# Six-rotor crop-spraying drone

## Who needs it and why
- Rice growers and spray contractors with small, wet fields that tractors can't enter.
- We build it and sell it through farm dealers: 200 a year.

## What it must do
- Carry 10 litres of spray.
- Fly for 0.18 h on one charge while it empties a tank.
- Spray an even strip at least 3.5 m wide, with line pressure of up to 3.5 bar.
- Give at full throttle at least 1.5 times its take-off weight in lift.

## Size and mass
- At most 20 kg with battery and empty tank.
- Packed for a pickup bed: at most 1.5 m long, 1.1 m wide and 0.7 m high.
- One person packs or readies it in 5 minutes, with at most one hand tool.

## Use
- Outdoors, in rain and spray mist. Electronics in the body must stay dry.
- Lands on rough field edges. It must survive three times its full weight taken on one side.

## Must fit
- The battery that our dealers stock: 44.4 V, 16 Ah, 135 x 195 x 76 mm, 4.2 kg.
- It is changed without tools and without emptying or removing the tank.

## Cost
- Build cost at most €3,000 without battery.
- All tooling together at most €25,000.
- Farm dealers do the repairs, so damaged parts must be replaceable singly.

The designer's answer:

## What 30 kg in the air asks for

The limits allow 20 kg plus 10 kg of liquid, so I size for 30 kg, or 294 N. Each rotor then hovers at 49 N, and a lift of 1.5 times the weight asks for 74 N. I choose rotors of 83 N.

- **Arm:** 83 N at 700 mm from the middle.
- **Landing:** 3 x 294 = 883 N on one skid, so 441 N on each of two legs.
- **Tank fixings:** liquid, battery, tank and pump are about 16 kg, so 40 N on each of four points in hover, and about 120 N on average in that landing, or up to 240 N if the two on the struck side carry it all.

## Getting 2 m of rotors into a pickup

The propellers are 584 across. At a radius of 700, neighbours also stand 700 apart, which leaves 116 between tips. Open, the rotors span 1.98 m, so the arms must fold.

| Question | Chosen | Alternative | Why it loses |
|---|---|---|---|
| Arm fold | Sideways, 116° round the hub | Downward | The front arms' blades would hang across the folded booms |
| Fold lock | Screwed collar on a cone | Latch with a pin | 0.1 mm of wear across a 36 mm joint moves the rotor 1 mm, and nothing takes it up |
| Nozzles | On a folding boom | Under the rotors | Reach ends at 700 instead of 1,039 mm, and hoses must cross the arm folds |
| Battery | In a well in the tank's top | On the hub | 4.2 kg sits high, over the cover that keeps the electronics dry |
| Tubes and plates | Aluminium | Carbon laminate | About 1 kg lighter, but too dear for the cost aim |

Folded, the pods lie at a radius of 419, and the aircraft is about 0.93 m wide. The booms swing forward and set the length, about 1.31 m.

## An arm that folds but doesn't rattle

At the hub a split socket grips a 30 x 1.5 stub. At its outer face the moment is 83 N x 0.572 m = 47 N m. Over the tube's 912 mm³ that is 52 MPa, easy for 6061, which yields at about 276. The outer tube needs only a 1 mm wall: 24 N m at the knuckle's end gives 38 MPa. The rivet holes just inside that end lie top and bottom, where the stress can locally triple, so the arm's fatigue life must be tested before release.

The fold carries 83 x 0.377 = 31 N m. A half-round tongue on one knuckle meets a half shell on the other, and a collar closes on both along a 4° cone. It has no shoulder, so it tightens further as it wears. Ten turns of M36 x 2 draw it back 20 mm and free the tongue, which it overlaps by 18. A greased O-ring brakes it.

The leads run inside. Three loose turns in the arm tube give the 55 mm that folding draws out, and acetal liners keep them off the knuckles' edges.

## Rotor and motor

Full thrust takes 83^1.5 / √(2 x 1.2 x 0.268) = 943 W ideally, or 1.57 kW at 60 % efficiency. At 6,000 rpm that is 2.5 N m, within the motor's peak of about 3.3. At 170 rpm per volt it would run to 7,550 rpm unloaded, so direct drive suffices and there is no reducer.

Torque follows thrust, so hovering at the 30 kg limit takes 1.48 N m. A stator 15 mm high lasts at 1.3, enough for only 26 kg. Mine is 20 high and should last at 1.3 x 20 / 15 = 1.73. It is wound for the same 170 rpm per volt, and the six motors weigh 0.54 kg more for it.

The shaft's head holds the bell down. A clip under the lower bearing passes the pull to that bearing, which sits against a shoulder in the motor base.

Blades fold on 12 mm posts. I estimate a pull of 2.3 kN per blade at full speed, which puts about 60 MPa on its eye. Damp weakens PA6-GF30, so soaked blades must first prove themselves in a guarded spin test. Each post is held at its foot and by a clamp plate above.

## Legs that also carry the tank

Four 18 x 1.5 struts lean 20° out to skids 533 apart. They are 506 long; at 400 the inner nozzles would clear the ground by only 30 mm, too little for rough field edges. On a hard one-sided landing, 441 N acts 165 mm outside the leg socket's mouth: 73 N m over 296 mm³, or 246 MPa. 6061 would leave a factor of about 1.1, so the struts are 7075, which yields at about 500. Their cross holes run fore and aft, on the neutral line of this bending.

The tank hangs between the struts on four clamps. One screw shuts each clamp and holds the load.

## From sump to nozzles

Liquid passes a three-way cock (spray, shut, drain), strainer, pump, 3.5 bar relief valve, flow meter and shut-off valve. The meter follows the relief valve, so it counts only what is sprayed. Seven nozzles at about 0.39 L/min pass 2.7 L/min at 3 bar. That is 14 W of hydraulic power from a 60 W pump, and a tank lasts 3.7 minutes.

The booms rise 5°, which puts the end nozzles 190 mm above the ground, where the inner ones have 130.

## Keeping the hub dry

The lower plate is the floor of the dry room. Leads pass it in grommets. The cover laps over the lower shell on sponge tape, and rubber sleeves fill the arm notches. Water that enters round the legs should stay under the plate and drain. Between the plate's rim and the shell is a gap of about 1 mm, which sponge tape inside the shell closes. The antennas go on after the lower shell, while the cover is still off; if they came with it, their stems would need two notches in the plate's rim. So they must also come off before the shell does.

## Materials and processes at 200 a year

| Pieces | Material | Process | What it asks |
|---|---|---|---|
| Hub plates | 7075, 2 mm | Laser | Flat outlines |
| Arm sockets | 6061 | Sawn profile, milled | One constant section |
| Knuckles, collars, motor mounts | 6061 | Turned, milled | Few set-ups |
| Arm and boom tubes; struts | 6061; 7075 | Sawn, drilled | Stock diameters |
| Propeller hubs | 7075 | Milled | Access from two sides |
| Blades, skid tees, nozzle clamps | PA6-GF30 | Moulded | Draft; precise holes drilled later |
| Arm clips; lenses | PA6; PC | Moulded | Draft |
| Cover, lower shell | ASA | Vacuum-formed | Sloping walls |
| Tank | HDPE | Rotomoulded | Even 3 mm wall, large radii |
| Filler neck, port bosses | HDPE | Turned, spin-welded | Round joints |
| Pump bracket | 5052 | Laser, one bend | Bend radius |
| Satellite mast | PA12 | Printed | |

The tooling limit decides here. Moulds go to small pieces needed in hundreds or more; the tank and shells get cheap tools. Fourteen screw-in inserts sit in blind pockets in the tank, so no fixing pierces its wall.

The main bought parts are motor magnetics, speed controllers, bearings, pump, valves, nozzles, sensors, avionics and battery.

## Wiring

Average draw is 3,030 W / 44.4 V = 68 A. Full throttle takes about 250 A for seconds, within the main plug's 300 A peak. That plug is the only hard isolator. The motors have no fuses, since one could only blow in flight.

## Building and mending it

The lower plate comes first, with legs' sockets, board and arm saddles. Finished arms drop in and are capped, then the upper plate closes the hub. Shells, legs, the fitted-out tank, booms and hoses follow. Propellers and battery go on last.

The board lifts out through the upper plate. An arm comes out once the cover, the avionics deck, the upper plate and the arm's cap are off. The battery rises 40 mm out of its well and slides forward; only two straps and its plug hold it.

## Check against the brief

| Target | Verdict |
|---|---|
| 10 litres | To be tested: the level should stand about 10 mm under the filler's rim |
| 0.18 h | To be tested: 3.03 kW takes 545 of 710 Wh; 2.1 kg more takes about 630 |
| 3.5 m strip | To be tested; nozzles span 2.08 m |
| 3.5 bar | Relief valve set there; to be tested |
| Lift 1.5 times weight | To be tested: 498 / 294 = 1.69 at the mass limit |
| 20 kg | To be weighed: about 16.6 kg estimated, up to 18.7 with all the aluminium |
| 1.5 x 1.1 x 0.7 m | Met: about 1.31 x 0.93 x 0.66 |
| 5 minutes, one tool | To be tested; the boom pivots need a hex key |
| Dry electronics | To be tested by spraying |
| Landing | To be tested; the struts hold by the sum above if both legs share the load. A strike under one leg could put all 883 N on it, about 490 MPa, which leaves no margin, and one at a skid's end, about 180 mm beyond the leg, could load it harder still: both cases must be worked out, and the struts made thicker if they govern. Tees, sockets and hub plates are not proven |
| Battery | Met: 5.5 mm free on each side, no tools |
| Single parts replaceable | Missed in part: arms, legs, blades and boom sections come off singly (a new blade must match its partner's weight, and the rotor be balanced again), but knuckles are bonded to their tubes; on the outer one a clamp would be in the collar's way. To the buyer: may a tube and its knuckle be one spare part? |
| Cost | Neither the build nor the tooling is costed yet, and both sums are due before release; aluminium stock, shared tools and cheap large moulds serve them |

Weak spots:

- Whether 130 mm under the inner nozzles is enough must be tried on rough field edges. Another 40 mm of packed height is free, and using it raises the struts' bending to 267 MPa, which 7075 still bears if both legs share the load.
- The skids begin about 41° off the axes of the inner boom nozzles. An 80° fan just clears them, but a 110° one would strike them, and so would an 80° one with still longer struts. The strip must be tested with 80° tips.
- The wall between the inner knuckle's fork and its liner is 1 mm; the first knuckles must show that it survives milling and the liner's press fit, or the fork must be cut shallower.
- The motors' lasting torque is scaled from a shorter stator, and the 1.48 N m they need rests on an assumed 60 % efficiency. An overheated motor can drop the aircraft on someone, so their heat must be tested on a stand at 49 N.
- Tank clamp screws are set to 1 N m; above about 1.5 I expect them to dent the struts, which is still to be tested. So is their grip at 240 N.
- Four turns too many take a collar off its thread. The model has no stop against that yet; it needs one.
- The tank has no baffles, so slosh must be flown, first with water and nobody near; if the aircraft sways, the tank must get baffles.

The buyer's answer holds up the release, as do the slosh flight, the motors' heat test, the collars' missing stop and the other tests and sums above. If the buyer wants knuckles singly, I must work out a joint that holds the tube without glue and stays out of the collar's way; the model that follows doesn't have it.

design.py (build123d, millimetres) builds the pieces and their assembly, and ends with product, the parts list, where each made piece names the folder of its shop programs. Its other words: bodies: what moves as one, the first standing still; joins: how the copies of a body hold; joints: a tree, each at 0 in the pose drawn; stops: copies that meet at the end of a range; cables: drawn only; order: each copy with the way it comes from, and how far; show: about six seconds of the product at work; carries: the load of its use; yearly: how many are made in a year; spec: the ratings, loads, sizes and flows of such a product; drives: what moves each axis; tools: tool points with their payload; balances: it walks, flies, swims or balances. Part 1 of 4:

FILE: design.py
"""Crop-spraying hexacopter: 1400 motor diagonal, 10 litre tank, seven nozzles on a folding boom."""
import functools
from math import asin, atan, cos, degrees, pi, radians, sin, tan

from build123d import *


# ---------------------------------------------------------------- main sizes
ARM_Z, ROTOR_R, FOLD_R = 536, 700, 323  # height of the arms, radius of the rotors and of the folds
ARM_ANGLES = [60 * k for k in range(6)]  # arm 1 points right, arms 5 and 6 forward
GAP_ANGLES = [a + 30 for a in ARM_ANGLES]
ARM_D, STUB_WALL, ARM_WALL = 30, 1.5, 1
BOND = 0.2  # play of a tube in its socket
LEAD_IN = 0.5
CROSS_HOLE, STRUT_CROSS_HOLE = 3.2, 4.2  # close on the M3 and M4 screws that pin a tube
CLAMP_SLIT = 2  # where a bore is extruded or printed
CLEAR = {2.5: 2.9, 3: 3.4, 4: 4.5, 5: 5.5, 6: 6.6}
PITCH = {2.5: 0.45, 3: 0.5, 4: 0.7, 5: 0.8, 6: 1, 8: 1.25, 10: 1.5}

# ---------------------------------------------------------------- hub
PLATE_T, PLATE_GAP = 2, 40
LOWER_Z, UPPER_Z = ARM_Z - PLATE_GAP / 2 - PLATE_T, ARM_Z + PLATE_GAP / 2  # undersides of the two plates
TWELVE = 0.96  # the sides between the arms stand this much nearer the middle than those at the arms
LOWER_APOTHEM, UPPER_APOTHEM = 143, 134  # the lower plate is the floor of the dry room
HATCH_APOTHEM = 62  # the board lifts out through the upper plate
SOCKET_R, SOCKET_L, SOCKET_W, SOCKET_GAP = 103, 50, 44, 0.6
SOCKET_BOLT_Y, SOCKET_TAP_DEPTHS = 18.5, (11, 7.5)
SOCKET_BOLTS, CAP_BOLTS = ([(x, side * SOCKET_BOLT_Y) for x in row for side in (-1, 1)] for row in ((-19, 19), (-11.5,)))
SOCKET_WAIST = (-7, 13, 26, 4.5)  # from, to, width left, corner radius
HEAD_HOLES = {3: 6.5, 4: 7.5}  # in the upper plate, over screws that don't hold it
SPACER_R, COVER_POST, SHELL_POST = 90, 8, 22
SHELL_T, SEAM_Z, ARM_NOTCH_D = 2, 4, 33
ARM_SEAL, ARM_SEAL_FROM = (33.8, 2, 14), 139  # a rubber sleeve on each stub fills the notches: diameter, wall, length
RIM_SEAL_T, RIM_SEAL_Z = 3, (-1.5, 3.5)  # sponge tape on the shell's rim, under the cover's lap
PLATE_SEAL_T, PLATE_SEAL_Z = 1.1, (-23.5, -18.5)  # sponge tape inside the shell, 2 thick until the lower plate's edge squeezes it
# rings of the shells: distance of the sides from the middle, height over the arms' axis
SHELL_BAND = [(147.5, SEAM_Z), (146, -24)]
SHELL_BOWL = [SHELL_BAND[1], (144, -32), (137.5, -39.5), (127, -44), (112, -46)]
COVER_LAP = [(151.6, -2), (151.2, SEAM_Z)]
COVER_SKIRT = [COVER_LAP[1], (148, 14), (140.5, 23), (127, 29), (104, 32)]
COVER_DOME = [(84, 32), (76, 43), (66, 53), (55, 60), (43, 63)]
SHELL_SLOT = (96.5, 40, 27, 6)  # round each leg socket: middle, length, width, corner
LEAD_HOLE, LEAD_HOLE_D = (-66, 0), 30  # battery and pump leads leave the hub here
ANTENNA_ANGLES, ANTENNA_Z, ANTENNA_TOP, ANTENNA_FOOT, SMA_D = (210, 330), -10, 123, 12, 6.5
LAMP, LAMP_Z, LAMP_HOLE_D, LAMP_TAPE = (52, 15, 4), -10.5, 6, 0.15  # status lamp on the front
MAST_R, MAST_W, MAST_H, MAST_PINCH_Y, PUCK_D, PUCK_H = 174, 14, 66, 22.5, 46, 11
MAST_LEAD = (30, -12, -32)  # the puck's lead leaves beside arm 1: side, z, across
GROMMETS = {3: (5, 8, 1.5), 4: (6, 9, 1.5), 6: (10, 14, 2)}  # for a lead of this diameter: hole, flange, lip
SENSOR_LEAD, METER_LEAD = (-64, -16), (64, -16)  # where these pass the lower plate
BOARD_APOTHEM, BOARD_T, BOARD_POST = 54, 2, 12  # distribution board
BOARD_Z = LOWER_Z + PLATE_T + BOARD_POST
BOARD_HOLES = [(54 * cos(radians(a)), 54 * sin(radians(a))) for a in (30, 150, 210, 330)]
XT60_R, XT60_PITCH, XT60_W, XT60_H = 45, 7.2, 15.6, 8.2  # AMASS XT60PW: its pins stand at this radius
BATTERY_PADS, BATTERY_PAD_D, BATTERY_PAD_HOLE = [(-18, -8), (-18, 8)], 13, 4.4
PUMP_PADS, AVIONICS_PADS = (-4, -30), (0, 44)
CONTROLLER, CONTROLLER_PAD_T, RECEIVER, RECEIVER_Y = (40, 54, 20), 3, (20, 30, 9), 54
DECK_POST, DECK_LEG_W, DECK_RIM = 30, 10, 2  # the avionics deck stands on the board's posts
AVIONICS_Z = BOARD_Z + BOARD_T + DECK_POST + PLATE_T

# ---------------------------------------------------------------- arm fold; x runs outward from the hinge
STUB_FROM, STUB_L, STUB_HOLE = 80, 225, 23
HINGE_Y, HINGE_PIN_D, EAR_R, FOLD_RANGE = 27, 6, 8, 116
SLEEVE_D, SLEEVE_X, BLOCK_X, BLOCK_H = 36, -61, (-16, 8), 40
STUB_END = STUB_FROM + STUB_L - FOLD_R
FORK_GAP, FORK_Y, STOP_Y = 25, 13.5, 37
LUG_H, LUG_R, LUG_X, WASHER_T = 22.8, 7.5, 18, 1
CABLE_BORE, OUTER_BORE = 25, 24
LINER_WALL, LINER_LIP, LINER_FLANGE, LINER_PRESS = 2, 1.5, (26.6, 1.5), 0.1  # plastic liners keep the leads off the knuckles' edges
COLLAR_BORE, COLLAR_X, TONGUE_X, LOCK_TAPER = 36.6, 20, 38, 4  # tongue, half shell and collar meet on one cone
LOCK_THREAD, LOCK_PITCH, LOCK_X, LOCK_TURNS = 36, 2, (44, 72), 10  # M36 x 2
TAIL_D, TAIL_X, ARM_SEAT_X = 33, 86, 45
ARM_HOLE = 34  # from each end of an arm tube; rivets and screws there keep the motor upright
RIVET_D, RIVET_HOLE, RIVET_HEAD, RIVET_SINK, RIVET_RIM = 3.2, 3.3, 6.7, 1, 0.15
COLLAR_D, COLLAR_END = 43, 78
RELIEF_W, LOCK_RING_CORD = 4, 2  # a greased O-ring in the thread's relief brakes the collar in its last turns
GRIP_FLUTES, GRIP_FLUTE_D, GRIP_DEPTH, GRIP_FROM = 12, 12, 0.8, 10
CLIP_PIN, CLIP_PIN_D, CLIP_REACH, CLIP_W, CLIP_HUB_H, CLIP_RANGE = (-6, -31), 4, 49, 20, 16, 170
CLIP_T, CLIP_MOUTH, CLIP_LEAD_IN = 4, 25, 40
CLIP_SLOT_H, CLIP_SLOT_Y, CLIP_EAR_Y = CLIP_HUB_H + 0.6, CLIP_PIN[1] + CLIP_W / 2 + 0.1, CLIP_PIN[1] - 6.5
DRAFT = 1

# ---------------------------------------------------------------- motor pod; the arm comes from -x
POD_D, POD_WALL, POD_RIM, DECK_Z, DECK_T = 70, 2, -10, 22, 3
NECK_D, NECK_X, TUBE_END, BULKHEAD_X = 34.5, -71, -26, -19
ARM_L = ROTOR_R + TUBE_END - FOLD_R - ARM_SEAT_X
PINCH_X, PINCH_Y, PINCH_SEAT, PINCH_SEAT_D, PINCH_LUG, SLIT = (-65, -53), -20.5, 5, 6, (-46, -25.5), 1.5
SLIT_SAW, SLIT_END = 40, (-52, -33)  # diameter of the slitting saw and its last place
MILL_R = 5.5
POD_POSTS, POD_POST_D, POST_TAP_DEPTH = [(0, -24), (0, 24)], 8, 8
POD_FLOOR, POD_COVER_T, POD_COVER_R = -NECK_D / 2, 1.5, 6
PHASE_HOLE, PHASE_HOLE_D = (27, 0), 9
LIGHT_X, LIGHT_SCREW_Y, LIGHT_TAP_DEPTH, LIGHT_LEAD_X, LIGHT_LEAD_D = -27, 13.5, 5.5, -23, 3
LENS_FLANGE, LENS_DOME, LENS_WALL = (34, 14, 1.5), (21, 14, 6.5), 1.2
LIGHT_BOARD = (17, 10, 1)
ESC, ESC_X = (36, 38, 19), 4

# ---------------------------------------------------------------- motor, 6220 outrunner; heights over the arm's axis
MOTOR_HOLES = [(16 * cos(radians(a)), 16 * sin(radians(a))) for a in (45, 135, 225, 315)]  # four M4 on 32
BASE_D, BASE_T, PILOT_D, BASE_TOP = 42, 6, 24, 48.5
SHAFT_D, BEARING_D, BEARING_W = 8, 19, 6  # 698-2RS
LOWER_SEAT, UPPER_SEAT = BEARING_D - 0.01, BEARING_D + 0.02  # the lower bearing is pressed in (M7); the upper one slides in, on retaining compound
BASE_BOTTOM = DECK_Z - DECK_T
STATOR_D, STATOR_H, STATOR_Z, SLOTS, POLES = 62, 20, 29, 24, 28
AIR_GAP, MAGNET_T, YOKE_Z, YOKE_BORE = 0.4, 2, (23.5, 52.5), 66.8
BELL_TOP, BELL_HUB_D = 55, 28
VENTS, VENT_R, VENT_W, VENT_ARC = 6, 23, 9, 28
PROP_HOLES = [(10.5 * cos(radians(a)), 10.5 * sin(radians(a))) for a in (45, 135, 225, 315)]  # four M3 on 21
SHAFT_HEAD = (12, 3)
CLIP_GROOVE, E_CLIP_T = 6, 0.7  # DIN 6799 6

# ---------------------------------------------------------------- folding propeller, 23 x 8 inches
# A blade pulls 2.3 kN at 6000 rpm, 60 MPa at its eye. Its post stands in the hub and in a reamed hole of the clamp plate, which is screwed down on the post's shoulder.
PIVOT_X, POST_D, POST_FILLET, POST_SPIGOT_D = 30, 12, 1, 8
ROOT_R, ROOT_L, ROOT_T, SHIM_T = 18, 14, 6, 0.5
BLADE_SPRING = (15.2, 22, 0.9)  # a wave washer keeps a folded blade where it is put: bore, diameter, working height
YOKE_T, YOKE_W, CLAMP_T = 4, 24, 2.5
YOKE_H = YOKE_T + BLADE_SPRING[2] + ROOT_T + 2 * SHIM_T
POST_TOP = YOKE_H + CLAMP_T - 0.3
BLADE_Z = BELL_TOP + YOKE_H - SHIM_T - ROOT_T / 2
PROP_PITCH, EDGE_T, GATE_X = 203, 0.8, 0.5 - ROOT_R  # a flat on the root keeps the gate's scar off the hub
# along the blade from its pivot: place, chord, thickness, thickness at the edges, share of the full twist
BLADE_ROWS = [(10, 35, 5.8, 5.4, 0), (18, 34, 5.8, 4.8, 0), (27, 33, 5.7, 2.6, 0.06), (38, 35, 5.4, 1, 0.45), (52, 41, 4.9, EDGE_T, 0.9), (72, 49, 4.4, EDGE_T, 1),
              (101, 52, 4.2, EDGE_T, 1), (141, 47, 3.8, EDGE_T, 1), (181, 39, 3.2, EDGE_T, 1), (221, 30, 2.6, EDGE_T, 1), (249, 21, 2, EDGE_T, 1), (262, 12, 1.6, EDGE_T, 1)]

# ---------------------------------------------------------------- landing gear; a leg's z runs up its strut from the skid's axis
SKID_X, SKID_Z, SKID_D, SKID_L, SKID_WALL = 266.4, 14, 20, 490, 1
LEG_Y, LEAN, STRUT_D, STRUT_WALL = 62, 20, 18, 1.5
LEG_L = (LOWER_Z - SKID_Z) / cos(radians(LEAN))
LEG_TOP_X = SKID_X - (LOWER_Z - SKID_Z) * tan(radians(LEAN))
STRUT_L, STRUT_SEAT, STRUT_HOLE = 506, 14, 27
STRUT_FROM = LEG_L - STRUT_SEAT - STRUT_L
LEG_SOCKET_W, LEG_SOCKET_L, LEG_BARREL, LEG_FLANGE, LEG_SCREWS = 24, 50, 25, (-21, 27, 9), (-15.5, 20)
LEG_TAP_DEPTHS = (14, 9.5)  # the inner hole goes through, the outer one is blind
LEG_BORE, LEG_SLIT_L = STRUT_D + 0.1, 30  # the cross bolt draws the slit socket shut
BRACE_T, BRACE_FOOT_H, BRACE_TOE, BRACE_SCREW_IN, BRACE_TAP_DEPTH = 8, 10, 4.5, 9.5, 9.5  # ties each leg to the upper plate
TEE_D, TEE_L, BRANCH_D, BRANCH_L, TEE_SCREW_Y, TEE_BOSS_D, TEE_BOSS_L, TEE_PLAY = 26, 44, 24, 48, 14, 9, 15, 0.2
SLEEVE_OD, SLEEVE_WALL, SLEEVE_FROM, SLEEVE_L, SKID_CAP_L = 28, 4.25, 86, 144, 22  # sleeves and caps are stretched over the skid
RING_D, EAR_Y, EAR_L, P_CLAMP_L = 24, 19, 26, 20  # strut clamp
EAR_T, EAR_FILLET = 6, 2  # its ears; the screw is set to 1 N m on thread lock in the tank, to 0.5 N m in the valve and the plug
TANK_CLAMP_AT, VALVE_CLAMP_AT, PLUG_CLAMP_AT = 317.4, 222.4, 416.4
LEAD_ANGLE, LEAD_R, LEAD_TIES_AT = 115, 14.5, (386, 256)  # a lead runs down each left strut and the right front one

# ---------------------------------------------------------------- tank; z = 0 at its widest
TANK_Z, TANK_TOP, TANK_KEEL, TANK_R, TANK_WALL = 276, 90, -74, 12, 3
TANK_STANDOFF = RING_D / 2 + 1  # of its sides from the struts' axes
TANK_FRONT, TANK_NOSE_W, TANK_CHEEK_Y = -172, 100, -112
TANK_REAR, TANK_HIP_Y = 205, 122
TANK_DRAFT, VEE, KEEL_W, KEEL_Y, CHIN, STERN = 2, 24, 70, (-30, 70), 9, 20
BAY, BAY_Y, BAY_FLOOR, GUTTER_W = (146, 206), -18, 47, 24  # battery well, which drains to the left
SLOPE_Y, FILLER_LEAN, FILLER_AT = 124, 30, 39  # the filler leans aft on a slope: clear of the hub, and spills run away from the battery
FILLER_D, FILLER_THREAD, FILLER_PITCH, NECK_H, CAP_D = 56, 64, 3, 20, 76
PORT_D, PORT_THREAD, PORT_PITCH, PORT_H = 18, 12, 1.5, 8
OUTLET_Y = 48
# M5 inserts: outer thread, length under the flange, flange, tap drill; the tank hangs on the four large ones
SMALL_INSERT, LARGE_INSERT, INSERT_PROUD = (8, 16, 12, 6.8), (10, 20, 18, 8.5), 1
PILOT_STOCK, TAP_PAST, PILOT_PAST, CORE_PAST = 0.5, 2.5, 5, 8  # their blind pockets are cored this much small; tap, drill and core pin go this far past the insert
INSERT_HOLE, INSERT_SLOT = CLEAR[6], 10  # in what is screwed to the tank, whose shrinkage scatters
BATTERY, TRAY, PAD_T, STRAP_W, STRAP_T, STRAP_Y = (135, 195, 76), (132, 190), 6, 25, 0.8, 42
BALANCE_PLUG, BALANCE_Y, MAIN_PLUG = (15, 8, 20), -86, (16, 32, 56)
TRAY_HOLES = [(x, y) for x in (-45, 45) for y in (-78, 78)]
TRAY_Z = TANK_Z + BAY_FLOOR + INSERT_PROUD
BATTERY_Z = TRAY_Z + PLATE_T + PAD_T
BRACKET_Z = TANK_Z + TANK_KEEL - INSERT_PROUD - PLATE_T
BRACKET_W, BRACKET_H, BRACKET_TAIL, BRACKET_BEND = 92, 49, (64, 18), 2
BRACKET_NOSE, BRACKET_KEEL = [(-30, 42), (30, 42)], [(-20, 7), (20, 7)]  # x and height, x and y
PUMP_Y, PUMP_Z, PUMP_L, PUMP_D, PUMP_PORT = -160, 166, 123, 48, (38, 100, -9)  # port: out, along, up
PUMP_FEET, PUMP_PAD = [(x, y) for x in (-19, 19) for y in (16, 64)], (50, 62, 2)
STRAINER_AT, RELIEF_AT, SENSOR_AT = (112, -60), (84, -43), 28  # up the tank's bottom from the keel's edge, and y

# ---------------------------------------------------------------- booms; x runs outward from the pivot
BOOM_Z, BOOM_RISE, BOOM_D, BOOM_WALL, BOOM_PIVOT = 196, 5, 16, 1, 24
BOOM_FROM, BOOM_SECTION, BOOM_HOLE, SPIGOT_L = 22, 270, 18, 30
SPIGOT_D, SPLICE_BORE = BOOM_D - 2 * BOOM_WALL - BOND, 8
BOOM_CLAMP_H, BOOM_CLAMP_W, BOOM_PINCH, TONGUE_T, TONGUE_L, PIVOT_HOLE, PIVOT_SPACER_D = 20, 24, 14, 8, 16, 5.3, 10
NOZZLES_AT, TIES_AT = (136, 477, 818), (362, 688)
NOZZLE_CLAMP_W, NOZZLE_PINCH_Y = 14, 15
NOZZLE_D, NOZZLE_LUG_T, NOZZLE_TOP, NOZZLE_BOLT_Z, NOZZLE_SHOULDER = 14, 8, -11.5, -16.5, -21.5  # a nozzle is bolted on by a flat lug
FORK_W, FORK_PLAY = 15, 0.1
HANGER, HANGER_L = (20, 10, 2), 56  # a length of angle carries the middle nozzle
HOSE_Z, TAIL_L, NOZZLE_L, MIDDLE_NOZZLE_Y = -27, 44, 78, -10
DRIP_Z, DRIP_ANGLE = -37, 35
ORIFICE_D = 0.65  # of a size 01 spray tip
SUCTION_D, HOSE_D, HOSE_GRIP = 12, 8, 12  # outsides of the hoses, and their depth in a push-in socket

UP, DOWN = (Align.CENTER, Align.CENTER, Align.MIN), (Align.CENTER, Align.CENTER, Align.MAX)
CUT = Mode.SUBTRACT


# ================================================================ features that many pieces use
def polar(r, angle, centre=(0, 0)):
    return centre[0] + r * cos(radians(angle)), centre[1] + r * sin(radians(angle))


def outline(points, plane=Plane.XY, rounds=()):
    """A polygon on a plane; rounds: (corner, radius) pairs."""
    with BuildSketch(plane) as sketch:
        Polygon(*points, align=None)
        for corner, radius in rounds:
            fillet(sketch.vertices().sort_by_distance((*corner, 0))[0], radius)
    return sketch.sketch


def rod(d, start, end, mode=Mode.ADD):
    run = Vector(end) - Vector(start)
    with Locations(Plane(origin=start, z_dir=run)):
        Cylinder(d / 2, run.length, align=UP, mode=mode)


def bore(d, start, end):
    rod(d, start, end, CUT)


def holes(d, places, z0, z1):
    with Locations([(x, y, min(z0, z1)) for x, y in places]):
        Cylinder(d / 2, abs(z1 - z0), align=UP, mode=CUT)


def blind_thread(d, mouth, way, depth):
    """A tapped hole, with its drill three pitches deeper."""
    bore(d, mouth, Vector(mouth) + Vector(way) * depth)
    bore(d - PITCH[d], mouth, Vector(mouth) + Vector(way) * (depth + 3 * PITCH[d]))


def lead_in(d, mouth, way, size=LEAD_IN):
    with Locations(Plane(origin=mouth, z_dir=way)):
        Cone(d / 2 + size, d / 2, size, align=UP, mode=CUT)


def drill_point(d, floor, way):
    with Locations(Plane(origin=floor, z_dir=way)):
        Cone(d / 2, 0, d / 2 / tan(radians(59)), align=UP, mode=CUT)


def hexagon(flats, z):
    with BuildSketch(Plane.XY.offset(z)) as sketch:
        RegularPolygon(flats / 2, 6, major_radius=False)
    return sketch.sketch


def slab(x, y, z, mode=Mode.ADD):
    with Locations((sum(x) / 2, sum(y) / 2, sum(z) / 2)):
        Box(x[1] - x[0], y[1] - y[0], z[1] - z[0], mode=mode)


def pad(size, radius, z=0, centre=(0, 0)):
    """A rectangle with round corners, at height z."""
    with BuildSketch(Plane.XY.offset(z)) as sketch:
        with Locations(centre):
            RectangleRounded(size[0], size[1], radius)
    return sketch.sketch


def twelve_sided(apothem, z=0):
    """The hub's plan: a short side at each arm, a long one between them."""
    half = apothem * (TWELVE - cos(radians(30))) / sin(radians(30))
    with BuildSketch(Plane.XY.offset(z)) as sketch:
        Polygon(*[polar(side * half, a + 90, polar(apothem, a)) for a in ARM_ANGLES for side in (-1, 1)], align=None)
        fillet(sketch.vertices(), apothem * 0.3)
    return sketch.sketch


def tube(d, wall, length, across=(), both_walls=True, hole=CROSS_HOLE):
    """A tube along z from 0; across: (z, direction) of its cross holes."""
    with BuildPart() as part:
        Cylinder(d / 2, length, align=UP)
        Cylinder(d / 2 - wall, length, align=UP, mode=CUT)
        for z, way in across:
            bore(hole, Vector(0, 0, z) - Vector(way) * d * both_walls, Vector(0, 0, z) + Vector(way) * d)
    return part.part


# ================================================================ hub
SOCKET_PLACES, CAP_PLACES = ([polar(y, a + 90, polar(SOCKET_R + x, a)) for a in ARM_ANGLES for x, y in bolts] for bolts in (SOCKET_BOLTS, CAP_BOLTS))
SPACER_PLACES = [polar(SPACER_R, a) for a in GAP_ANGLES]
STOP_PLACES = [polar(SOCKET_R, a) for a in ARM_ANGLES]
BRACE_SCREWS = (LEG_SCREWS[0] + BRACE_SCREW_IN, LEG_SCREWS[1] - BRACE_SCREW_IN)
LEG_PLACES, BRACE_PLACES = ([(side * (LEG_TOP_X + x), y) for side in (1, -1) for y in (-LEG_Y, LEG_Y) for x in row] for row in (LEG_SCREWS, BRACE_SCREWS))
SHELL_SLOTS = [(side * SHELL_SLOT[0], y) for side in (1, -1) for y in (-LEG_Y, LEG_Y)]
FLOOR_LEADS = {6: BATTERY_PADS, 4: [PUMP_PADS], 3: [SENSOR_LEAD, METER_LEAD]}  # by their diameters


def make_lower_plate():
    """Leads pass it in grommets; what splashes in by the legs' slots stays under it, and drains."""
    with BuildPart() as plate:
        extrude(twelve_sided(LOWER_APOTHEM), PLATE_T)
        holes(CLEAR[3], SOCKET_PLACES + SPACER_PLACES + BOARD_HOLES, 0, PLATE_T)
        holes(CLEAR[4], LEG_PLACES, 0, PLATE_T)
        for d, places in FLOOR_LEADS.items():
            holes(GROMMETS[d][0], places, 0, PLATE_T)
    return plate.part


def make_upper_plate():
    """It goes on over the caps' own screws, and a key reaches the leg sockets' screws through it."""
    with BuildPart() as plate:
        extrude(twelve_sided(UPPER_APOTHEM), PLATE_T)
        with BuildSketch() as hatch:
            RegularPolygon(HATCH_APOTHEM, 6, major_radius=False, rotation=30)
            fillet(hatch.vertices(), 12)
        extrude(amount=PLATE_T, mode=CUT)
        holes(CLEAR[3], SOCKET_PLACES + SPACER_PLACES, 0, PLATE_T)
        holes(HEAD_HOLES[3], CAP_PLACES + STOP_PLACES, 0, PLATE_T)
        holes(CLEAR[4], BRACE_PLACES, 0, PLATE_T)
        holes(HEAD_HOLES[4], LEG_PLACES, 0, PLATE_T)
        holes(20, [(0, -109), (0, 109)], 0, PLATE_T)
    return plate.part


def brace_section():
    inner, outer = LEG_SCREWS
    half = [(BRACE_TOE, 0), (BRACE_TOE, BRACE_FOOT_H), (-BRACE_TOE - 0.5, BRACE_FOOT_H), (-BRACE_TOE - 0.5, PLATE_GAP)]
    corners = [(outer + x, z) for x, z in half] + [(inner - x, z) for x, z in half[::-1]]
    with BuildSketch() as section:
        add(outline(corners, rounds=[(corners[2], 1), (corners[5], 1)]))
        with Locations(((inner + outer) / 2, PLATE_GAP * 0.4)):
            Circle(7, mode=CUT)
    return section.sketch


def make_leg_brace():
    """It stands along y between the plates: the leg socket's screws go through its foot, the upper plate's into its head."""
    with BuildPart() as brace:
        extrude(brace_section(), BRACE_T)
        for foot, head in zip(LEG_SCREWS, BRACE_SCREWS):
            bore(CLEAR[4], (foot, 0, BRACE_T / 2), (foot, BRACE_FOOT_H, BRACE_T / 2))
            blind_thread(4, (head, PLATE_GAP, BRACE_T / 2), (0, -1, 0), BRACE_TAP_DEPTH)
    return brace.part


def socket_section():
    with BuildSketch(Plane.YZ) as section:
        with Locations((0, -(PLATE_GAP + SOCKET_GAP) / 4)):
            Rectangle(SOCKET_W, (PLATE_GAP - SOCKET_GAP) / 2)
        Circle(ARM_D / 2, mode=CUT)
    return section.sketch


def saddle():
    """One half of an arm's socket; the two squeeze a stub."""
    start, end, width, corner = SOCKET_WAIST
    with BuildPart() as half:
        extrude(socket_section(), SOCKET_L / 2, both=True)
        for side in (-1, 1):
            extrude(pad((end - start, 30), corner, centre=((start + end) / 2, side * (width / 2 + 15))), -PLATE_GAP, mode=CUT)
    return half.part


def make_socket_saddle():
    """Screwed to the lower plate from below; the cap's bolts enter it from above."""
    with BuildPart() as half:
        add(saddle())
        holes(3 - PITCH[3], SOCKET_BOLTS + CAP_BOLTS, -PLATE_GAP, 0)
        holes(3, SOCKET_BOLTS + CAP_BOLTS, -SOCKET_GAP / 2 - SOCKET_TAP_DEPTHS[0], 0)
        holes(3, SOCKET_BOLTS, -PLATE_GAP / 2, -PLATE_GAP / 2 + SOCKET_TAP_DEPTHS[1])
    return half.part


def make_socket_cap():
    """The screw in its middle enters the stub and sets its depth and turn; two bolts of its own hold the arm until the upper plate is on."""
    with BuildPart() as half:
        add(saddle())
        holes(CLEAR[3], SOCKET_BOLTS + CAP_BOLTS, -PLATE_GAP, 0)
        holes(3, [(0, 0)], -PLATE_GAP, 0)
    return half.part


def inset(rings, wall):
    """The same rings, a wall further in, square to the skin; the first keeps its height and the last lies a wall nearer the rim."""
    rise = 1 if rings[-1][1] > rings[0][1] else -1
    inner = [(rings[0][0] - wall, rings[0][1])]
    for (r0, z0), (r, z), (r1, z1) in zip(rings, rings[1:], rings[2:]):
        normal = Vector(-abs(z1 - z0), rise * (r1 - r0)).normalized() * wall
        inner.append((r + normal.X, z + normal.Y))
    return inner + [(rings[-1][0], rings[-1][1] - rise * wall)]


@functools.cache
def cover_body(wall=0):
    """All that the top cover encloses, or with a wall the room inside it."""
    skirt, dome = (inset(rings, wall) if wall else rings for rings in (COVER_SKIRT, COVER_DOME))
    dome = [(dome[0][0] + wall / 2, skirt[-1][1]), *dome[1:]]
    with BuildPart() as body:
        loft([twelve_sided(r - wall, z) for r, z in COVER_LAP], ruled=True)
        loft([twelve_sided(*ring) for ring in skirt])
        loft([twelve_sided(*ring) for ring in dome])
    return body.part


@functools.cache
def shell_body(wall=0):
    band, bowl = [(r - wall, z) for r, z in SHELL_BAND], inset(SHELL_BOWL, wall) if wall else SHELL_BOWL
    with BuildPart() as body:
        loft([twelve_sided(*ring) for ring in band], ruled=True)
        loft([twelve_sided(*ring) for ring in bowl])
    return body.part


def shell_side(angle, z, wall=0, across=0):
    """A place on the lower shell's band, z pointing out of it and y up."""
    (r0, z0), (r1, z1) = SHELL_BAND
    share = TWELVE if angle % 60 else 1
    apothem = share * (r0 - wall + (r1 - r0) * (z - z0) / (z1 - z0))
    lean = degrees(atan(share * (r0 - r1) / (z0 - z1)))
    return Rot(0, 0, angle + 90) * Pos(across, -apothem, z) * Rot(90 + lean, 0, 0)


MAST_PORT = shell_side(*MAST_LEAD[:2], across=MAST_LEAD[2])
SHELL_PORTS = [*[(shell_side(a, ANTENNA_Z), SMA_D) for a in ANTENNA_ANGLES], (shell_side(270, LAMP_Z), LAMP_HOLE_D), (MAST_PORT, GROMMETS[3][0])]


def make_top_cover():
    """Its skirt laps over the shell's rim, so that water runs off outside."""
    with BuildPart() as cover:
        add(cover_body())
        add(cover_body(SHELL_T), mode=CUT)
        for a in ARM_ANGLES:
            bore(ARM_NOTCH_D, (*polar(130, a), 0), (*polar(160, a), 0))
        holes(CLEAR[3], SPACER_PLACES, 20, 40)
    return cover.part


def make_lower_shell():
    with BuildPart() as shell:
        add(shell_body())
        add(shell_body(SHELL_T), mode=CUT)
        for a in ARM_ANGLES:
            bore(ARM_NOTCH_D, (*polar(130, a), 0), (*polar(160, a), 0))
        for centre in SHELL_SLOTS:
            extrude(pad(SHELL_SLOT[1:3], SHELL_SLOT[3], -26, centre), -30, mode=CUT)
        holes(CLEAR[3], SPACER_PLACES, -50, -40)
        holes(LEAD_HOLE_D, [LEAD_HOLE], -50, -40)
        holes(GROMMETS[3][0], [METER_LEAD], -50, -40)
        for place, d in SHELL_PORTS:
            with Locations(place):
                Cylinder(d / 2, 10, mode=CUT)
    return shell.part


def make_arm_seal():
    return tube(*ARM_SEAL)


def make_rim_seal():
    """As stuck on the shell between arms 1 and 2, and before the cover squeezes it."""
    (r0, z0), (r1, z1) = SHELL_BAND
    rings = [(r0 + (r1 - r0) * (z - z0) / (z1 - z0), z) for z in RIM_SEAL_Z]
    with BuildPart() as tape:
        loft([twelve_sided(r + RIM_SEAL_T, z) for r, z in rings], ruled=True)
        loft([twelve_sided(r, z) for r, z in rings], ruled=True, mode=CUT)
        for a, side in zip(ARM_ANGLES, (1, -1)):
            split(bisect_by=Plane((*polar(side * ARM_SEAL[0] / 2, a + 90), 0), z_dir=(*polar(side, a + 90), 0)))
    return tape.part


def make_plate_seal():
    """As squeezed between the shell's band and the lower plate's edge."""
    (r0, z0), (r1, z1) = SHELL_BAND
    rings = [(r0 - SHELL_T + (r1 - r0) * (z - z0) / (z1 - z0), z) for z in PLATE_SEAL_Z]
    with BuildPart() as tape:
        loft([twelve_sided(r, z) for r, z in rings], ruled=True)
        loft([twelve_sided(r - PLATE_SEAL_T, z) for r, z in rings], ruled=True, mode=CUT)
    return tape.part


def make_distribution_board():
    with BuildPart() as board:
        with BuildSketch() as plan:
            RegularPolygon(BOARD_APOTHEM, 6, major_radius=False, rotation=30)
            fillet(plan.vertices(), 4)
            with Locations(BOARD_HOLES):
                Circle(1.6, mode=CUT)
        extrude(amount=BOARD_T)
        holes(BATTERY_PAD_HOLE, BATTERY_PADS, 0, BOARD_T)
        holes(2.7, [polar(side * XT60_PITCH / 2, a + 90, polar(XT60_R, a)) for a in ARM_ANGLES for side in (-1, 1)], 0, BOARD_T)
    return board.part


def make_xt60_socket():
    with BuildPart() as socket:
        slab((-2, 7.4), (-XT60_W / 2, XT60_W / 2), (0, XT60_H))
        slab((7.4, 15), (-6.7, 6.7), (1.1, XT60_H - 1.1))
    return socket.part


def make_xt60_plug():
    with BuildPart() as plug:
        slab((7.4, 23), (-XT60_W / 2, XT60_W / 2), (0.1, XT60_H))
        chamfer(plug.faces().sort_by(Axis.Y)[0].edges().filter_by(Axis.X), 1)  # its key
        slab((7.4, 15.2), (-6.7, 6.7), (1.1, XT60_H - 1.1), CUT)
    return plug.part


def make_avionics_deck():
    """It leaves the arms' plugs free, and lifts off with the controller and the receiver on it."""
    with BuildPart() as deck:
        with BuildSketch():
            RectangleRounded(CONTROLLER[0] + 2 * DECK_RIM, CONTROLLER[1] + 2 * DECK_RIM, 4)
            with Locations((0, RECEIVER_Y / 2)):
                RectangleRounded(RECEIVER[0] + 2 * DECK_RIM, RECEIVER_Y + RECEIVER[1] + 2 * DECK_RIM, 4)
            for hole in BOARD_HOLES[:2]:
                SlotCenterPoint((0, 0), hole, DECK_LEG_W)
        extrude(amount=PLATE_T)
        holes(CLEAR[3], BOARD_HOLES, 0, PLATE_T)
    return deck.part


def make_flight_controller():
    with BuildPart() as case:
        extrude(pad(CONTROLLER, 4), CONTROLLER[2])
        chamfer(case.faces().sort_by(Axis.Z)[-1].edges(), 2)
        with Locations((0, 0, 9)):
            with GridLocations(CONTROLLER[0], 11, 2, 4):  # sockets for the signal leads
                Box(6, 8, 4, mode=CUT)
    return case.part


def make_controller_pad():
    with BuildPart() as foam:
        extrude(pad(CONTROLLER, 4), CONTROLLER_PAD_T)
    return foam.part


def make_receiver():
    with BuildPart() as case:
        extrude(pad(RECEIVER, 2), RECEIVER[2])
    return case.part


def make_status_lamp():
    with BuildPart() as lamp:
        extrude(pad(LAMP, 3), LAMP[2])
        chamfer(lamp.faces().sort_by(Axis.Z)[-1].edges(), 1)
    return lamp.part


def make_antenna():
    """A whip on an elbow with an SMA bulkhead thread; z points out of the shell, y up."""
    foot = Vector(0, 0, ANTENNA_FOOT)
    with BuildPart() as antenna:
        rod(6.35, (0, 0, -8), (0, 0, 0))
        rod(9, (0, 0, 0), foot)
        with Locations(Location(foot, (-93, 0, 0))):
            Cylinder(4.8, 36, align=UP)
            with Locations((0, 0, -5)):
                Cylinder(4.8, 5, align=UP)
            Cone(3.2, 2, ANTENNA_TOP - ANTENNA_Z, align=UP)
    return antenna.part


def make_satellite_mast():
    """A slit ring on the stub of arm 1, with a stem and a table for the puck."""
    with BuildPart() as mast:
        rod(ARM_D + 6, (-MAST_W / 2, 0, 0), (MAST_W / 2, 0, 0))
        slab((-MAST_W / 2, MAST_W / 2), (ARM_D / 2, 27), (-5, 5))
        rod(11, (0, 0, ARM_D / 2), (0, 0, MAST_H - 6))
        with Locations((0, 0, MAST_H - 8)):
            Cone(5.5, 18, 6, align=UP)
        rod(36, (0, 0, MAST_H - 2), (0, 0, MAST_H))
        bore(ARM_D + 0.1, (-MAST_W, 0, 0), (MAST_W, 0, 0))
        slab((-MAST_W, MAST_W), (0, 30), (-CLAMP_SLIT / 2, CLAMP_SLIT / 2), CUT)
        holes(CLEAR[3], [(0, MAST_PINCH_Y)], -6, 6)
    return mast.part


def make_satellite_puck():
    with BuildPart() as puck:
        Cylinder(PUCK_D / 2, PUCK_H, align=UP)
        fillet(puck.edges().sort_by(Axis.Z)[-1], 6)
    return puck.part


def make_grommet(hole, sheet, inside, flange, lip):
    with BuildPart() as grommet:
        revolve(outline([(inside / 2, -lip), (flange / 2, -lip), (flange / 2, 0), (hole / 2, 0), (hole / 2, sheet), (flange / 2, sheet), (flange / 2, sheet + lip), (inside / 2, sheet + lip)],
                        Plane.XZ), Axis.Z)
    return grommet.part


def make_lead_grommet(d):
    hole, flange, lip = GROMMETS[d]
    return make_grommet(hole, PLATE_T, d, flange, lip)


# ================================================================ arm and fold
def cone_r(x):
    """The radius of the lock's cone."""
    return COLLAR_BORE / 2 + (TONGUE_X - x) * tan(radians(LOCK_TAPER))


SHELL_D = 2 * cone_r(LUG_X)
CONE_FOOT = TONGUE_X - (BLOCK_H - COLLAR_BORE) / 2 / tan(radians(LOCK_TAPER))
TONGUE = [(TONGUE_X, cone_r(TONGUE_X) - LEAD_IN), (TONGUE_X - LEAD_IN, cone_r(TONGUE_X - LEAD_IN)), (CONE_FOOT, BLOCK_H / 2)]  # x, radius
RIVET_X, POD_PIN_X = ARM_SEAT_X + ARM_HOLE, TUBE_END - ARM_HOLE


def make_arm_stub():
    return tube(ARM_D, STUB_WALL, STUB_L, [(z, (1, 0, 0)) for z in (STUB_HOLE, STUB_L - STUB_HOLE)])


def make_arm_tube():
    return tube(ARM_D, ARM_WALL, ARM_L, [(z, (1, 0, 0)) for z in (ARM_HOLE, ARM_L - ARM_HOLE)], hole=RIVET_HOLE)


def make_inner_knuckle():
    """Sleeve on the stub, forks for the hinge and the clip, and the half-round tongue that the collar catches."""
    back, front = BLOCK_X
    plan = [(back, CLIP_EAR_Y), (front - 6, CLIP_EAR_Y), (front, -BLOCK_H / 2 - 4), (front, HINGE_Y + EAR_R), (-EAR_R + 2, HINGE_Y + EAR_R), (-EAR_R, STOP_Y), (back, STOP_Y)]
    with BuildPart() as knuckle:
        with BuildSketch() as block:
            Polygon(*plan[:3], (front, HINGE_Y), polar(EAR_R, 76, (0, HINGE_Y)), *plan[5:], align=None)
            with Locations((0, HINGE_Y)):
                Circle(EAR_R)
            fillet([block.vertices().sort_by_distance((*p, 0))[0] for p in (plan[0], plan[1], plan[-1])], 5)
        extrude(amount=BLOCK_H / 2, both=True)
        rod(SLEEVE_D, (SLEEVE_X, 0, 0), (back, 0, 0))
        revolve(outline([(front, 0), (front, BLOCK_H / 2), *TONGUE[::-1], (TONGUE_X, 0)], Plane.XZ), Axis.X, 180)
        with BuildSketch(Plane.YZ.offset(-EAR_R)):
            with Locations((FORK_Y + 20, 0)):
                RectangleRounded(40, FORK_GAP, 4.5)
        extrude(amount=2 * EAR_R, mode=CUT)
        slab(BLOCK_X, (2 * CLIP_SLOT_Y, CLIP_SLOT_Y), (-CLIP_SLOT_H / 2, CLIP_SLOT_H / 2), CUT)
        bore(ARM_D + BOND, (SLEEVE_X, 0, 0), (STUB_END, 0, 0))
        lead_in(ARM_D + BOND, (SLEEVE_X, 0, 0), (1, 0, 0))
        bore(CABLE_BORE, (STUB_END, 0, 0), (TONGUE_X, 0, 0))
        holes(HINGE_PIN_D, [(0, HINGE_Y)], -BLOCK_H, BLOCK_H)
        holes(CLIP_PIN_D, [CLIP_PIN], -BLOCK_H, BLOCK_H)
        lead_in(HINGE_PIN_D, (0, HINGE_Y, BLOCK_H / 2), (0, 0, -1))
        lead_in(CLIP_PIN_D, (*CLIP_PIN, BLOCK_H / 2), (0, 0, -1))
        holes(3, [(STUB_END - STUB_HOLE, 0)], -BLOCK_H, BLOCK_H)
    return knuckle.part


# outside of the outer knuckle's barrel, from its tail inward: x, radius
BARREL = [(TAIL_X, TAIL_D / 2 - LEAD_IN), (TAIL_X - LEAD_IN, TAIL_D / 2), (LOCK_X[1], TAIL_D / 2), (LOCK_X[1] - 1.5, LOCK_THREAD / 2), (LOCK_X[0], LOCK_THREAD / 2),
          (LOCK_X[0], TAIL_D / 2), (LOCK_X[0] - RELIEF_W, TAIL_D / 2), (LOCK_X[0] - RELIEF_W, cone_r(LOCK_X[0] - RELIEF_W)), (LUG_X, SHELL_D / 2)]


def make_outer_knuckle():
    """Threaded barrel on the arm tube, the half shell that faces the tongue, and the hinge's lug, whose flank is the folded stop."""
    root = BLOCK_X[1] + 1
    flank = 182 - FOLD_RANGE
    heel = polar(LUG_R, flank, (0, HINGE_Y))
    with BuildPart() as knuckle:
        revolve(outline([(TAIL_X, 0), *BARREL, (root, SHELL_D / 2), (root, 0)]), Axis.X)
        with BuildSketch():
            Polygon(polar(LUG_R, 232, (0, HINGE_Y)), (5, FORK_Y + 2), (LUG_X, FORK_Y + 2), (LUG_X, heel[1] - (LUG_X - heel[0]) / tan(radians(flank))), heel, align=None)
            with Locations((0, HINGE_Y)):
                Circle(LUG_R)
        extrude(amount=LUG_H / 2, both=True)
        with BuildSketch(Plane.YZ.offset(root)) as web:
            Circle(SHELL_D / 2)
            Rectangle(SHELL_D / 2 + 2, LUG_H, align=(Align.MIN, Align.CENTER))
            fillet(web.vertices().filter_by_position(Axis.X, LUG_H / 2, SHELL_D / 2 - 1), 4.5)
        extrude(amount=LUG_X - root)
        slab((0, TONGUE_X + 0.5), (-SHELL_D, 0), (-SHELL_D, SHELL_D), CUT)
        bore(ARM_D + BOND, (ARM_SEAT_X, 0, 0), (TAIL_X, 0, 0))
        lead_in(ARM_D + BOND, (TAIL_X, 0, 0), (-1, 0, 0))
        bore(OUTER_BORE, (root, 0, 0), (ARM_SEAT_X, 0, 0))
        holes(RIVET_HOLE, [(RIVET_X, 0)], -TAIL_D, TAIL_D)
        with Locations([Plane((RIVET_X, 0, side * TAIL_D / 2), z_dir=(0, 0, -side)) for side in (1, -1)]):
            Cone(RIVET_HEAD / 2 + RIVET_RIM * tan(radians(60)), RIVET_HOLE / 2, RIVET_RIM + (RIVET_HEAD - RIVET_HOLE) / 2 / tan(radians(60)), align=UP, mode=CUT)
        holes(HINGE_PIN_D, [(0, HINGE_Y)], -LUG_H, LUG_H)
        lead_in(HINGE_PIN_D, (0, HINGE_Y, LUG_H / 2), (0, 0, -1))
    return knuckle.part


LINERS = {"Inner liner": (CABLE_BORE, BLOCK_X[1] - STUB_END), "Outer liner": (OUTER_BORE, ARM_SEAT_X - BLOCK_X[1] - 1)}  # its seat's diameter and length


def liner_outside(seat, length):
    """From the lip at the fold to the flange in the tube: radius, z."""
    r, (flange, thickness) = (seat + LINER_PRESS) / 2, LINER_FLANGE
    return [(r - 0.3, 0), (r, 1), (r, length), (flange / 2, length), (flange / 2, length + thickness)]


def liner(seat, length):
    r, end = seat / 2 - LINER_WALL, length + LINER_FLANGE[1]
    with BuildPart() as bush:
        revolve(outline([(r, 0), *liner_outside(seat, length), (r, end)], Plane.XZ, [((r, 0), LINER_LIP), ((r, end), LINER_LIP)]), Axis.Z)
    return bush.part


def make_inner_liner():
    return liner(*LINERS["Inner liner"])


def make_outer_liner():
    return liner(*LINERS["Outer liner"])


# the collar from its mouth: radius, z
COLLAR_L, COLLAR_PLAIN = COLLAR_END - COLLAR_X, LOCK_X[0] - COLLAR_X
COLLAR_OUTSIDE = [(COLLAR_D / 2 - LEAD_IN, 0), (COLLAR_D / 2, LEAD_IN), (COLLAR_D / 2, COLLAR_L - 12), (COLLAR_D / 2 - 2, COLLAR_L)]
COLLAR_INSIDE = [(cone_r(COLLAR_X) + 0.3, 0), (cone_r(COLLAR_X + 0.3), 0.3), (COLLAR_BORE / 2, TONGUE_X - COLLAR_X), (COLLAR_BORE / 2, COLLAR_PLAIN)]


def make_lock_collar():
    """It stops on the cone, with no shoulder, and so takes up the fold's play and wear."""
    with BuildPart() as collar:
        revolve(outline([*COLLAR_OUTSIDE, (LOCK_THREAD / 2, COLLAR_L), (LOCK_THREAD / 2, COLLAR_PLAIN), *COLLAR_INSIDE[::-1]], Plane.XZ), Axis.Z)
        holes(GRIP_FLUTE_D, [polar((COLLAR_D + GRIP_FLUTE_D) / 2 - GRIP_DEPTH, k * 360 / GRIP_FLUTES) for k in range(GRIP_FLUTES)], GRIP_FROM, COLLAR_L)
    return collar.part


def make_lock_ring():
    with BuildPart() as ring:
        Torus((TAIL_D + LOCK_RING_CORD) / 2, LOCK_RING_CORD / 2)
    return ring.part


def clip_blank():
    """As moulded: a sprung jaw on a web and a round hub; the mould opens along y."""
    jaw = (-CLIP_REACH, 0)
    throat = polar(ARM_D / 2, 180 - degrees(asin(CLIP_MOUTH / ARM_D)), jaw)
    lip = polar(ARM_D / 2, 180 - CLIP_LEAD_IN, throat)
    with BuildPart() as clip:
        with BuildSketch(Plane.XZ):
            with Locations(jaw):
                Circle(ARM_D / 2 + CLIP_T)
            with Locations((-(CLIP_REACH - ARM_D / 2) / 2, 0)):
                Rectangle(CLIP_REACH - ARM_D / 2, CLIP_T)
            with Locations(jaw):
                Circle(ARM_D / 2, mode=CUT)
            Polygon(jaw, throat, lip, (lip[0], -lip[1]), (throat[0], -throat[1]), align=None, mode=CUT)
        extrude(amount=CLIP_W / 2, both=True, taper=DRAFT)
        rod(12, (0, 0, -CLIP_HUB_H / 2), (0, 0, CLIP_HUB_H / 2))
    return clip.part


def make_arm_clip():
    """Stowed along its stub; swung out, it holds the folded arm before it."""
    with BuildPart() as clip:
        add(clip_blank())
        holes(CLIP_PIN_D + 0.2, [(0, 0)], -CLIP_HUB_H, CLIP_HUB_H)
    return clip.part


# ================================================================ motor pod
def mount_plan():
    r, half = POD_D / 2, NECK_D / 2
    tangent = polar(r, 127.5)
    lug_x, lug_y = PINCH_LUG
    with BuildSketch() as plan:
        Circle(r)
        add(outline([tangent, (-r, half), (NECK_X, half), (NECK_X, lug_y), (lug_x, lug_y), (lug_x, -half), (-r, -half), (tangent[0], -tangent[1])],
                    rounds=[((lug_x, -half), MILL_R), ((-r, -half), MILL_R), ((-r, half), MILL_R)]))
    return plan.sketch

def make_motor_mount():
    """A drum, open below, whose deck carries the motor; two screws pin the arm tube in its slit neck, and two more squeeze it."""
    r, half, inside = POD_D / 2, NECK_D / 2, POD_D / 2 - POD_WALL
    with BuildPart() as mount:
        with BuildSketch(Plane.YZ.offset(NECK_X)):
            Circle(half)
            Polygon(polar(half, 124), (PINCH_LUG[1], 4), (PINCH_LUG[1], -4), polar(half, -124), align=None)
        extrude(amount=-r - NECK_X)
        slab((-r, r), (-r, r), (POD_RIM, half))
        extrude(mount_plan(), 2 * half, both=True, mode=Mode.INTERSECT)
        rod(POD_D, (0, 0, half), (0, 0, DECK_Z))
        with BuildSketch(Plane.XY.offset(POD_RIM)) as room:
            Circle(inside)
            with Locations((BULKHEAD_X - r, 0)):
                Rectangle(POD_D, POD_D, mode=CUT)
            with Locations([(x, y * 1.25) for x, y in POD_POSTS]):
                SlotCenterToCenter(abs(POD_POSTS[0][1]) / 2, POD_POST_D, rotation=90, mode=CUT)
            fillet([v for v in room.vertices() if Vector(v).length > inside - 0.1 and v.X < inside - 1], MILL_R)
        extrude(amount=DECK_Z - DECK_T - POD_RIM, mode=CUT)
        extrude(outline([(-r, -half), (BULKHEAD_X, -half), (BULKHEAD_X, half), (-r, half)], Plane.XY.offset(POD_FLOOR),
                        [((BULKHEAD_X, -half), 3.5), ((BULKHEAD_X, half), 3.5)]), POD_RIM - POD_FLOOR)
        for x, y in POD_POSTS:
            rod(POD_POST_D, (x, y, POD_FLOOR + POD_COVER_T), (x, y, POD_RIM))
            blind_thread(3, (x, y, POD_FLOOR + POD_COVER_T), (0, 0, 1), POST_TAP_DEPTH)
        bore(ARM_D + BOND, (NECK_X, 0, 0), (TUBE_END, 0, 0))
        lead_in(ARM_D + BOND, (NECK_X, 0, 0), (1, 0, 0))
        holes(3, [(POD_PIN_X, 0)], -half, half)
        bore(CABLE_BORE, (TUBE_END, 0, 0), (BULKHEAD_X + 1, 0, 0))
        with BuildSketch():
            with Locations((SLIT_END[0] - 15, SLIT_END[1])):
                SlotCenterToCenter(30, SLIT_SAW)
        extrude(amount=SLIT / 2, both=True, mode=CUT)
        pinch = [(x, PINCH_Y) for x in PINCH_X]
        holes(PINCH_SEAT_D, pinch, PINCH_SEAT, half)
        holes(CLEAR[3], pinch, 0, half)
        holes(3, pinch, -half, 0)
        holes(PILOT_D, [(0, 0)], 0, DECK_Z)
        lead_in(PILOT_D, (0, 0, DECK_Z), (0, 0, -1))
        holes(CLEAR[4], MOTOR_HOLES, 0, DECK_Z)
        holes(PHASE_HOLE_D, [PHASE_HOLE], 0, DECK_Z)
        holes(LIGHT_LEAD_D, [(LIGHT_LEAD_X, 0)], POD_FLOOR, 0)
        for side in (-1, 1):
            blind_thread(2.5, (LIGHT_X, side * LIGHT_SCREW_Y, POD_FLOOR), (0, 0, 1), LIGHT_TAP_DEPTH)
    return mount.part


POD_COVER_H = POD_RIM - 0.25 - POD_FLOOR


def make_pod_cover():
    """The pod's round bottom, and the speed controller's heat sink."""
    with BuildPart() as cover:
        Cylinder(POD_D / 2, POD_COVER_H, align=UP)
        fillet(cover.edges().sort_by(Axis.Z)[0], POD_COVER_R)
        with BuildSketch(Plane.XZ):
            add(outline([(0, POD_COVER_T), (POD_D / 2 - POD_WALL, POD_COVER_T), (POD_D / 2 - POD_WALL, POD_COVER_H), (0, POD_COVER_H)],
                        rounds=[((POD_D / 2 - POD_WALL, POD_COVER_T), POD_COVER_R - 2)]))
        revolve(axis=Axis.Z, mode=CUT)
        extrude(pad((30, NECK_D + 0.6), 3.5, centre=(BULKHEAD_X + 0.3 - 15, 0)), POD_COVER_H, mode=CUT)
        holes(CLEAR[3], POD_POSTS, 0, POD_COVER_H)
    return cover.part


def make_speed_controller():
    with BuildPart() as esc:
        extrude(pad(ESC, 6), ESC[2])
        chamfer(esc.faces().sort_by(Axis.Z)[-1].edges(), 1.5)
    return esc.part


def make_light_lens():
    """It stands on z = 0, long along x."""
    with BuildPart() as lens:
        extrude(pad(LENS_FLANGE, 4), LENS_FLANGE[2])
        extrude(pad(LENS_DOME, 4, LENS_FLANGE[2]), LENS_DOME[2] - LENS_FLANGE[2], taper=5)
        fillet(lens.faces().sort_by(Axis.Z)[-1].edges(), 2.2)
        with BuildPart(mode=CUT) as room:
            extrude(pad([size - 2 * LENS_WALL + 0.2 for size in LENS_DOME], 2.9), LENS_DOME[2] - LENS_WALL, taper=5)
            fillet(room.faces().sort_by(Axis.Z)[-1].edges(), 1)
        holes(CLEAR[2.5], [(-LIGHT_SCREW_Y, 0), (LIGHT_SCREW_Y, 0)], 0, LENS_FLANGE[2])
    return lens.part


def make_light_board():
    with BuildPart() as board:
        extrude(pad(LIGHT_BOARD, 2.5), LIGHT_BOARD[2])
    return board.part


# ================================================================ motor; profiles are radius, z
BASE_OUTSIDE = [(PILOT_D / 2 - 0.02 - LEAD_IN, BASE_BOTTOM), (PILOT_D / 2 - 0.02, BASE_BOTTOM + LEAD_IN), (PILOT_D / 2 - 0.02, DECK_Z), (BASE_D / 2, DECK_Z), (BASE_D / 2, DECK_Z + BASE_T),
                (13.2, DECK_Z + BASE_T), (13.2, STATOR_Z), (PILOT_D / 2 - 0.02, STATOR_Z), (PILOT_D / 2 - 0.02, BASE_TOP - LEAD_IN), (PILOT_D / 2 - 0.02 - LEAD_IN, BASE_TOP)]
BEARING_SHOULDER = 16.5


def make_motor_base():
    with BuildPart() as base:
        revolve(outline([(0, BASE_BOTTOM), *BASE_OUTSIDE, (0, BASE_TOP)], Plane.XZ), Axis.Z)
        holes(BEARING_SHOULDER, [(0, 0)], BASE_BOTTOM, BASE_TOP)
        for seat, z, way in ((LOWER_SEAT, BASE_BOTTOM, 1), (UPPER_SEAT, BASE_TOP, -1)):
            holes(seat, [(0, 0)], z, z + way * BEARING_W)
            lead_in(seat, (0, 0, z), (0, 0, way))
        holes(4, MOTOR_HOLES, DECK_Z, DECK_Z + BASE_T)
    return base.part


COIL_R, TOOTH_W = (22.5, 29.6), 2.6


def make_stator():
    """The stack of laminations: a hub with windows, and teeth with shoes."""
    with BuildPart() as stator:
        with BuildSketch(Plane.XY.offset(STATOR_Z)):
            Circle(STATOR_D / 2)
            Circle(STATOR_D / 2 - 1.2, mode=CUT)
            with PolarLocations(STATOR_D / 2, SLOTS, start_angle=180 / SLOTS):
                Rectangle(4, 1.6, mode=CUT)
            with PolarLocations(26, SLOTS):
                Rectangle(8.4, TOOTH_W)
            Circle(COIL_R[0] - 0.1)
            Circle(PILOT_D / 2, mode=CUT)
            with PolarLocations(17, 6):
                Circle(3, mode=CUT)
        extrude(amount=STATOR_H)
    return stator.part


def make_windings():
    """A coil on each tooth, and the ring of wires that links them."""
    with BuildPart() as windings:
        with Locations((0, 0, STATOR_Z + STATOR_H / 2)):
            with PolarLocations(sum(COIL_R) / 2, SLOTS):
                Box(COIL_R[1] - COIL_R[0], 5.4, STATOR_H + 4)
                Box(COIL_R[1] - COIL_R[0], TOOTH_W, STATOR_H, mode=CUT)
        revolve(outline([(23.5, STATOR_Z - 3), (28.5, STATOR_Z - 3), (28.5, STATOR_Z - 1), (23.5, STATOR_Z - 1)], Plane.XZ), Axis.Z)
    return windings.part


def make_magnet_ring():
    with BuildPart() as ring:
        with BuildSketch(Plane.XY.offset(STATOR_Z)):
            Circle(YOKE_BORE / 2)
            Circle(STATOR_D / 2 + AIR_GAP, mode=CUT)
            with PolarLocations(YOKE_BORE / 2 - MAGNET_T / 2, POLES):
                Rectangle(2 * MAGNET_T, 1.2, mode=CUT)
        extrude(amount=STATOR_H)
        with BuildSketch(Plane.XY.offset(YOKE_Z[0])):
            Circle(POD_D / 2)
            Circle(YOKE_BORE / 2 - 0.01, mode=CUT)
        extrude(amount=YOKE_Z[1] - YOKE_Z[0])
    return ring.part


BELL_SPIGOT_R, BELL_WEB_Z = YOKE_BORE / 2 - 0.04, YOKE_Z[1]
BELL_UNDERSIDE = [(5.5, BASE_TOP), (5.5, BASE_TOP + 1), (BELL_HUB_D / 2, BASE_TOP + 1), (BELL_HUB_D / 2, BELL_WEB_Z), (31.3, BELL_WEB_Z), (31.3, BASE_TOP + 1)]
BELL_RIM = [(BELL_SPIGOT_R - 0.3, BASE_TOP + 1), (BELL_SPIGOT_R, BASE_TOP + 1.3), (BELL_SPIGOT_R, BELL_WEB_Z), (POD_D / 2, BELL_WEB_Z), (POD_D / 2, BELL_WEB_Z + 1), (POD_D / 2 - 4, BELL_TOP)]


def make_motor_bell():
    with BuildPart() as bell:
        revolve(outline([(0, BASE_TOP), *BELL_UNDERSIDE, *BELL_RIM, (0, BELL_TOP)], Plane.XZ), Axis.Z)
        with BuildSketch(Plane.XY.offset(BELL_TOP)):
            for k in range(VENTS):
                SlotArc(Edge.make_circle(VENT_R, start_angle=k * 360 / VENTS + 30 - VENT_ARC / 2, end_angle=k * 360 / VENTS + 30 + VENT_ARC / 2), VENT_W)
        extrude(amount=-5, mode=CUT)
        holes(SHAFT_D, [(0, 0)], BASE_TOP, BELL_TOP)
        lead_in(SHAFT_D, (0, 0, BELL_TOP), (0, 0, -1))
        holes(3, PROP_HOLES, BASE_TOP, BELL_TOP)
    return bell.part


GROOVE_Z = (BASE_BOTTOM - E_CLIP_T - 0.15, BASE_BOTTOM - 0.1)
SHAFT_OUTSIDE = [(SHAFT_D / 2 - LEAD_IN, BASE_BOTTOM - 3), (SHAFT_D / 2, BASE_BOTTOM - 3 + LEAD_IN), (SHAFT_D / 2, BASE_TOP), (SHAFT_D / 2 + 0.015, BASE_TOP + 0.5),
                 (SHAFT_D / 2 + 0.015, BELL_TOP), (SHAFT_HEAD[0] / 2 - 0.02, BELL_TOP), (SHAFT_HEAD[0] / 2 - 0.02, BELL_TOP + SHAFT_HEAD[1] - LEAD_IN),
                 (SHAFT_HEAD[0] / 2 - 0.02 - LEAD_IN, BELL_TOP + SHAFT_HEAD[1])]


def make_motor_shaft():
    """Pressed into the bell from above: its head takes the thrust and centres the propeller."""
    with BuildPart() as shaft:
        revolve(outline([(0, SHAFT_OUTSIDE[0][1]), *SHAFT_OUTSIDE, (0, SHAFT_OUTSIDE[-1][1])], Plane.XZ), Axis.Z)
        revolve(outline([(CLIP_GROOVE / 2, GROOVE_Z[0]), (SHAFT_D, GROOVE_Z[0]), (SHAFT_D, GROOVE_Z[1]), (CLIP_GROOVE / 2, GROOVE_Z[1])], Plane.XZ), Axis.Z, mode=CUT)
    return shaft.part
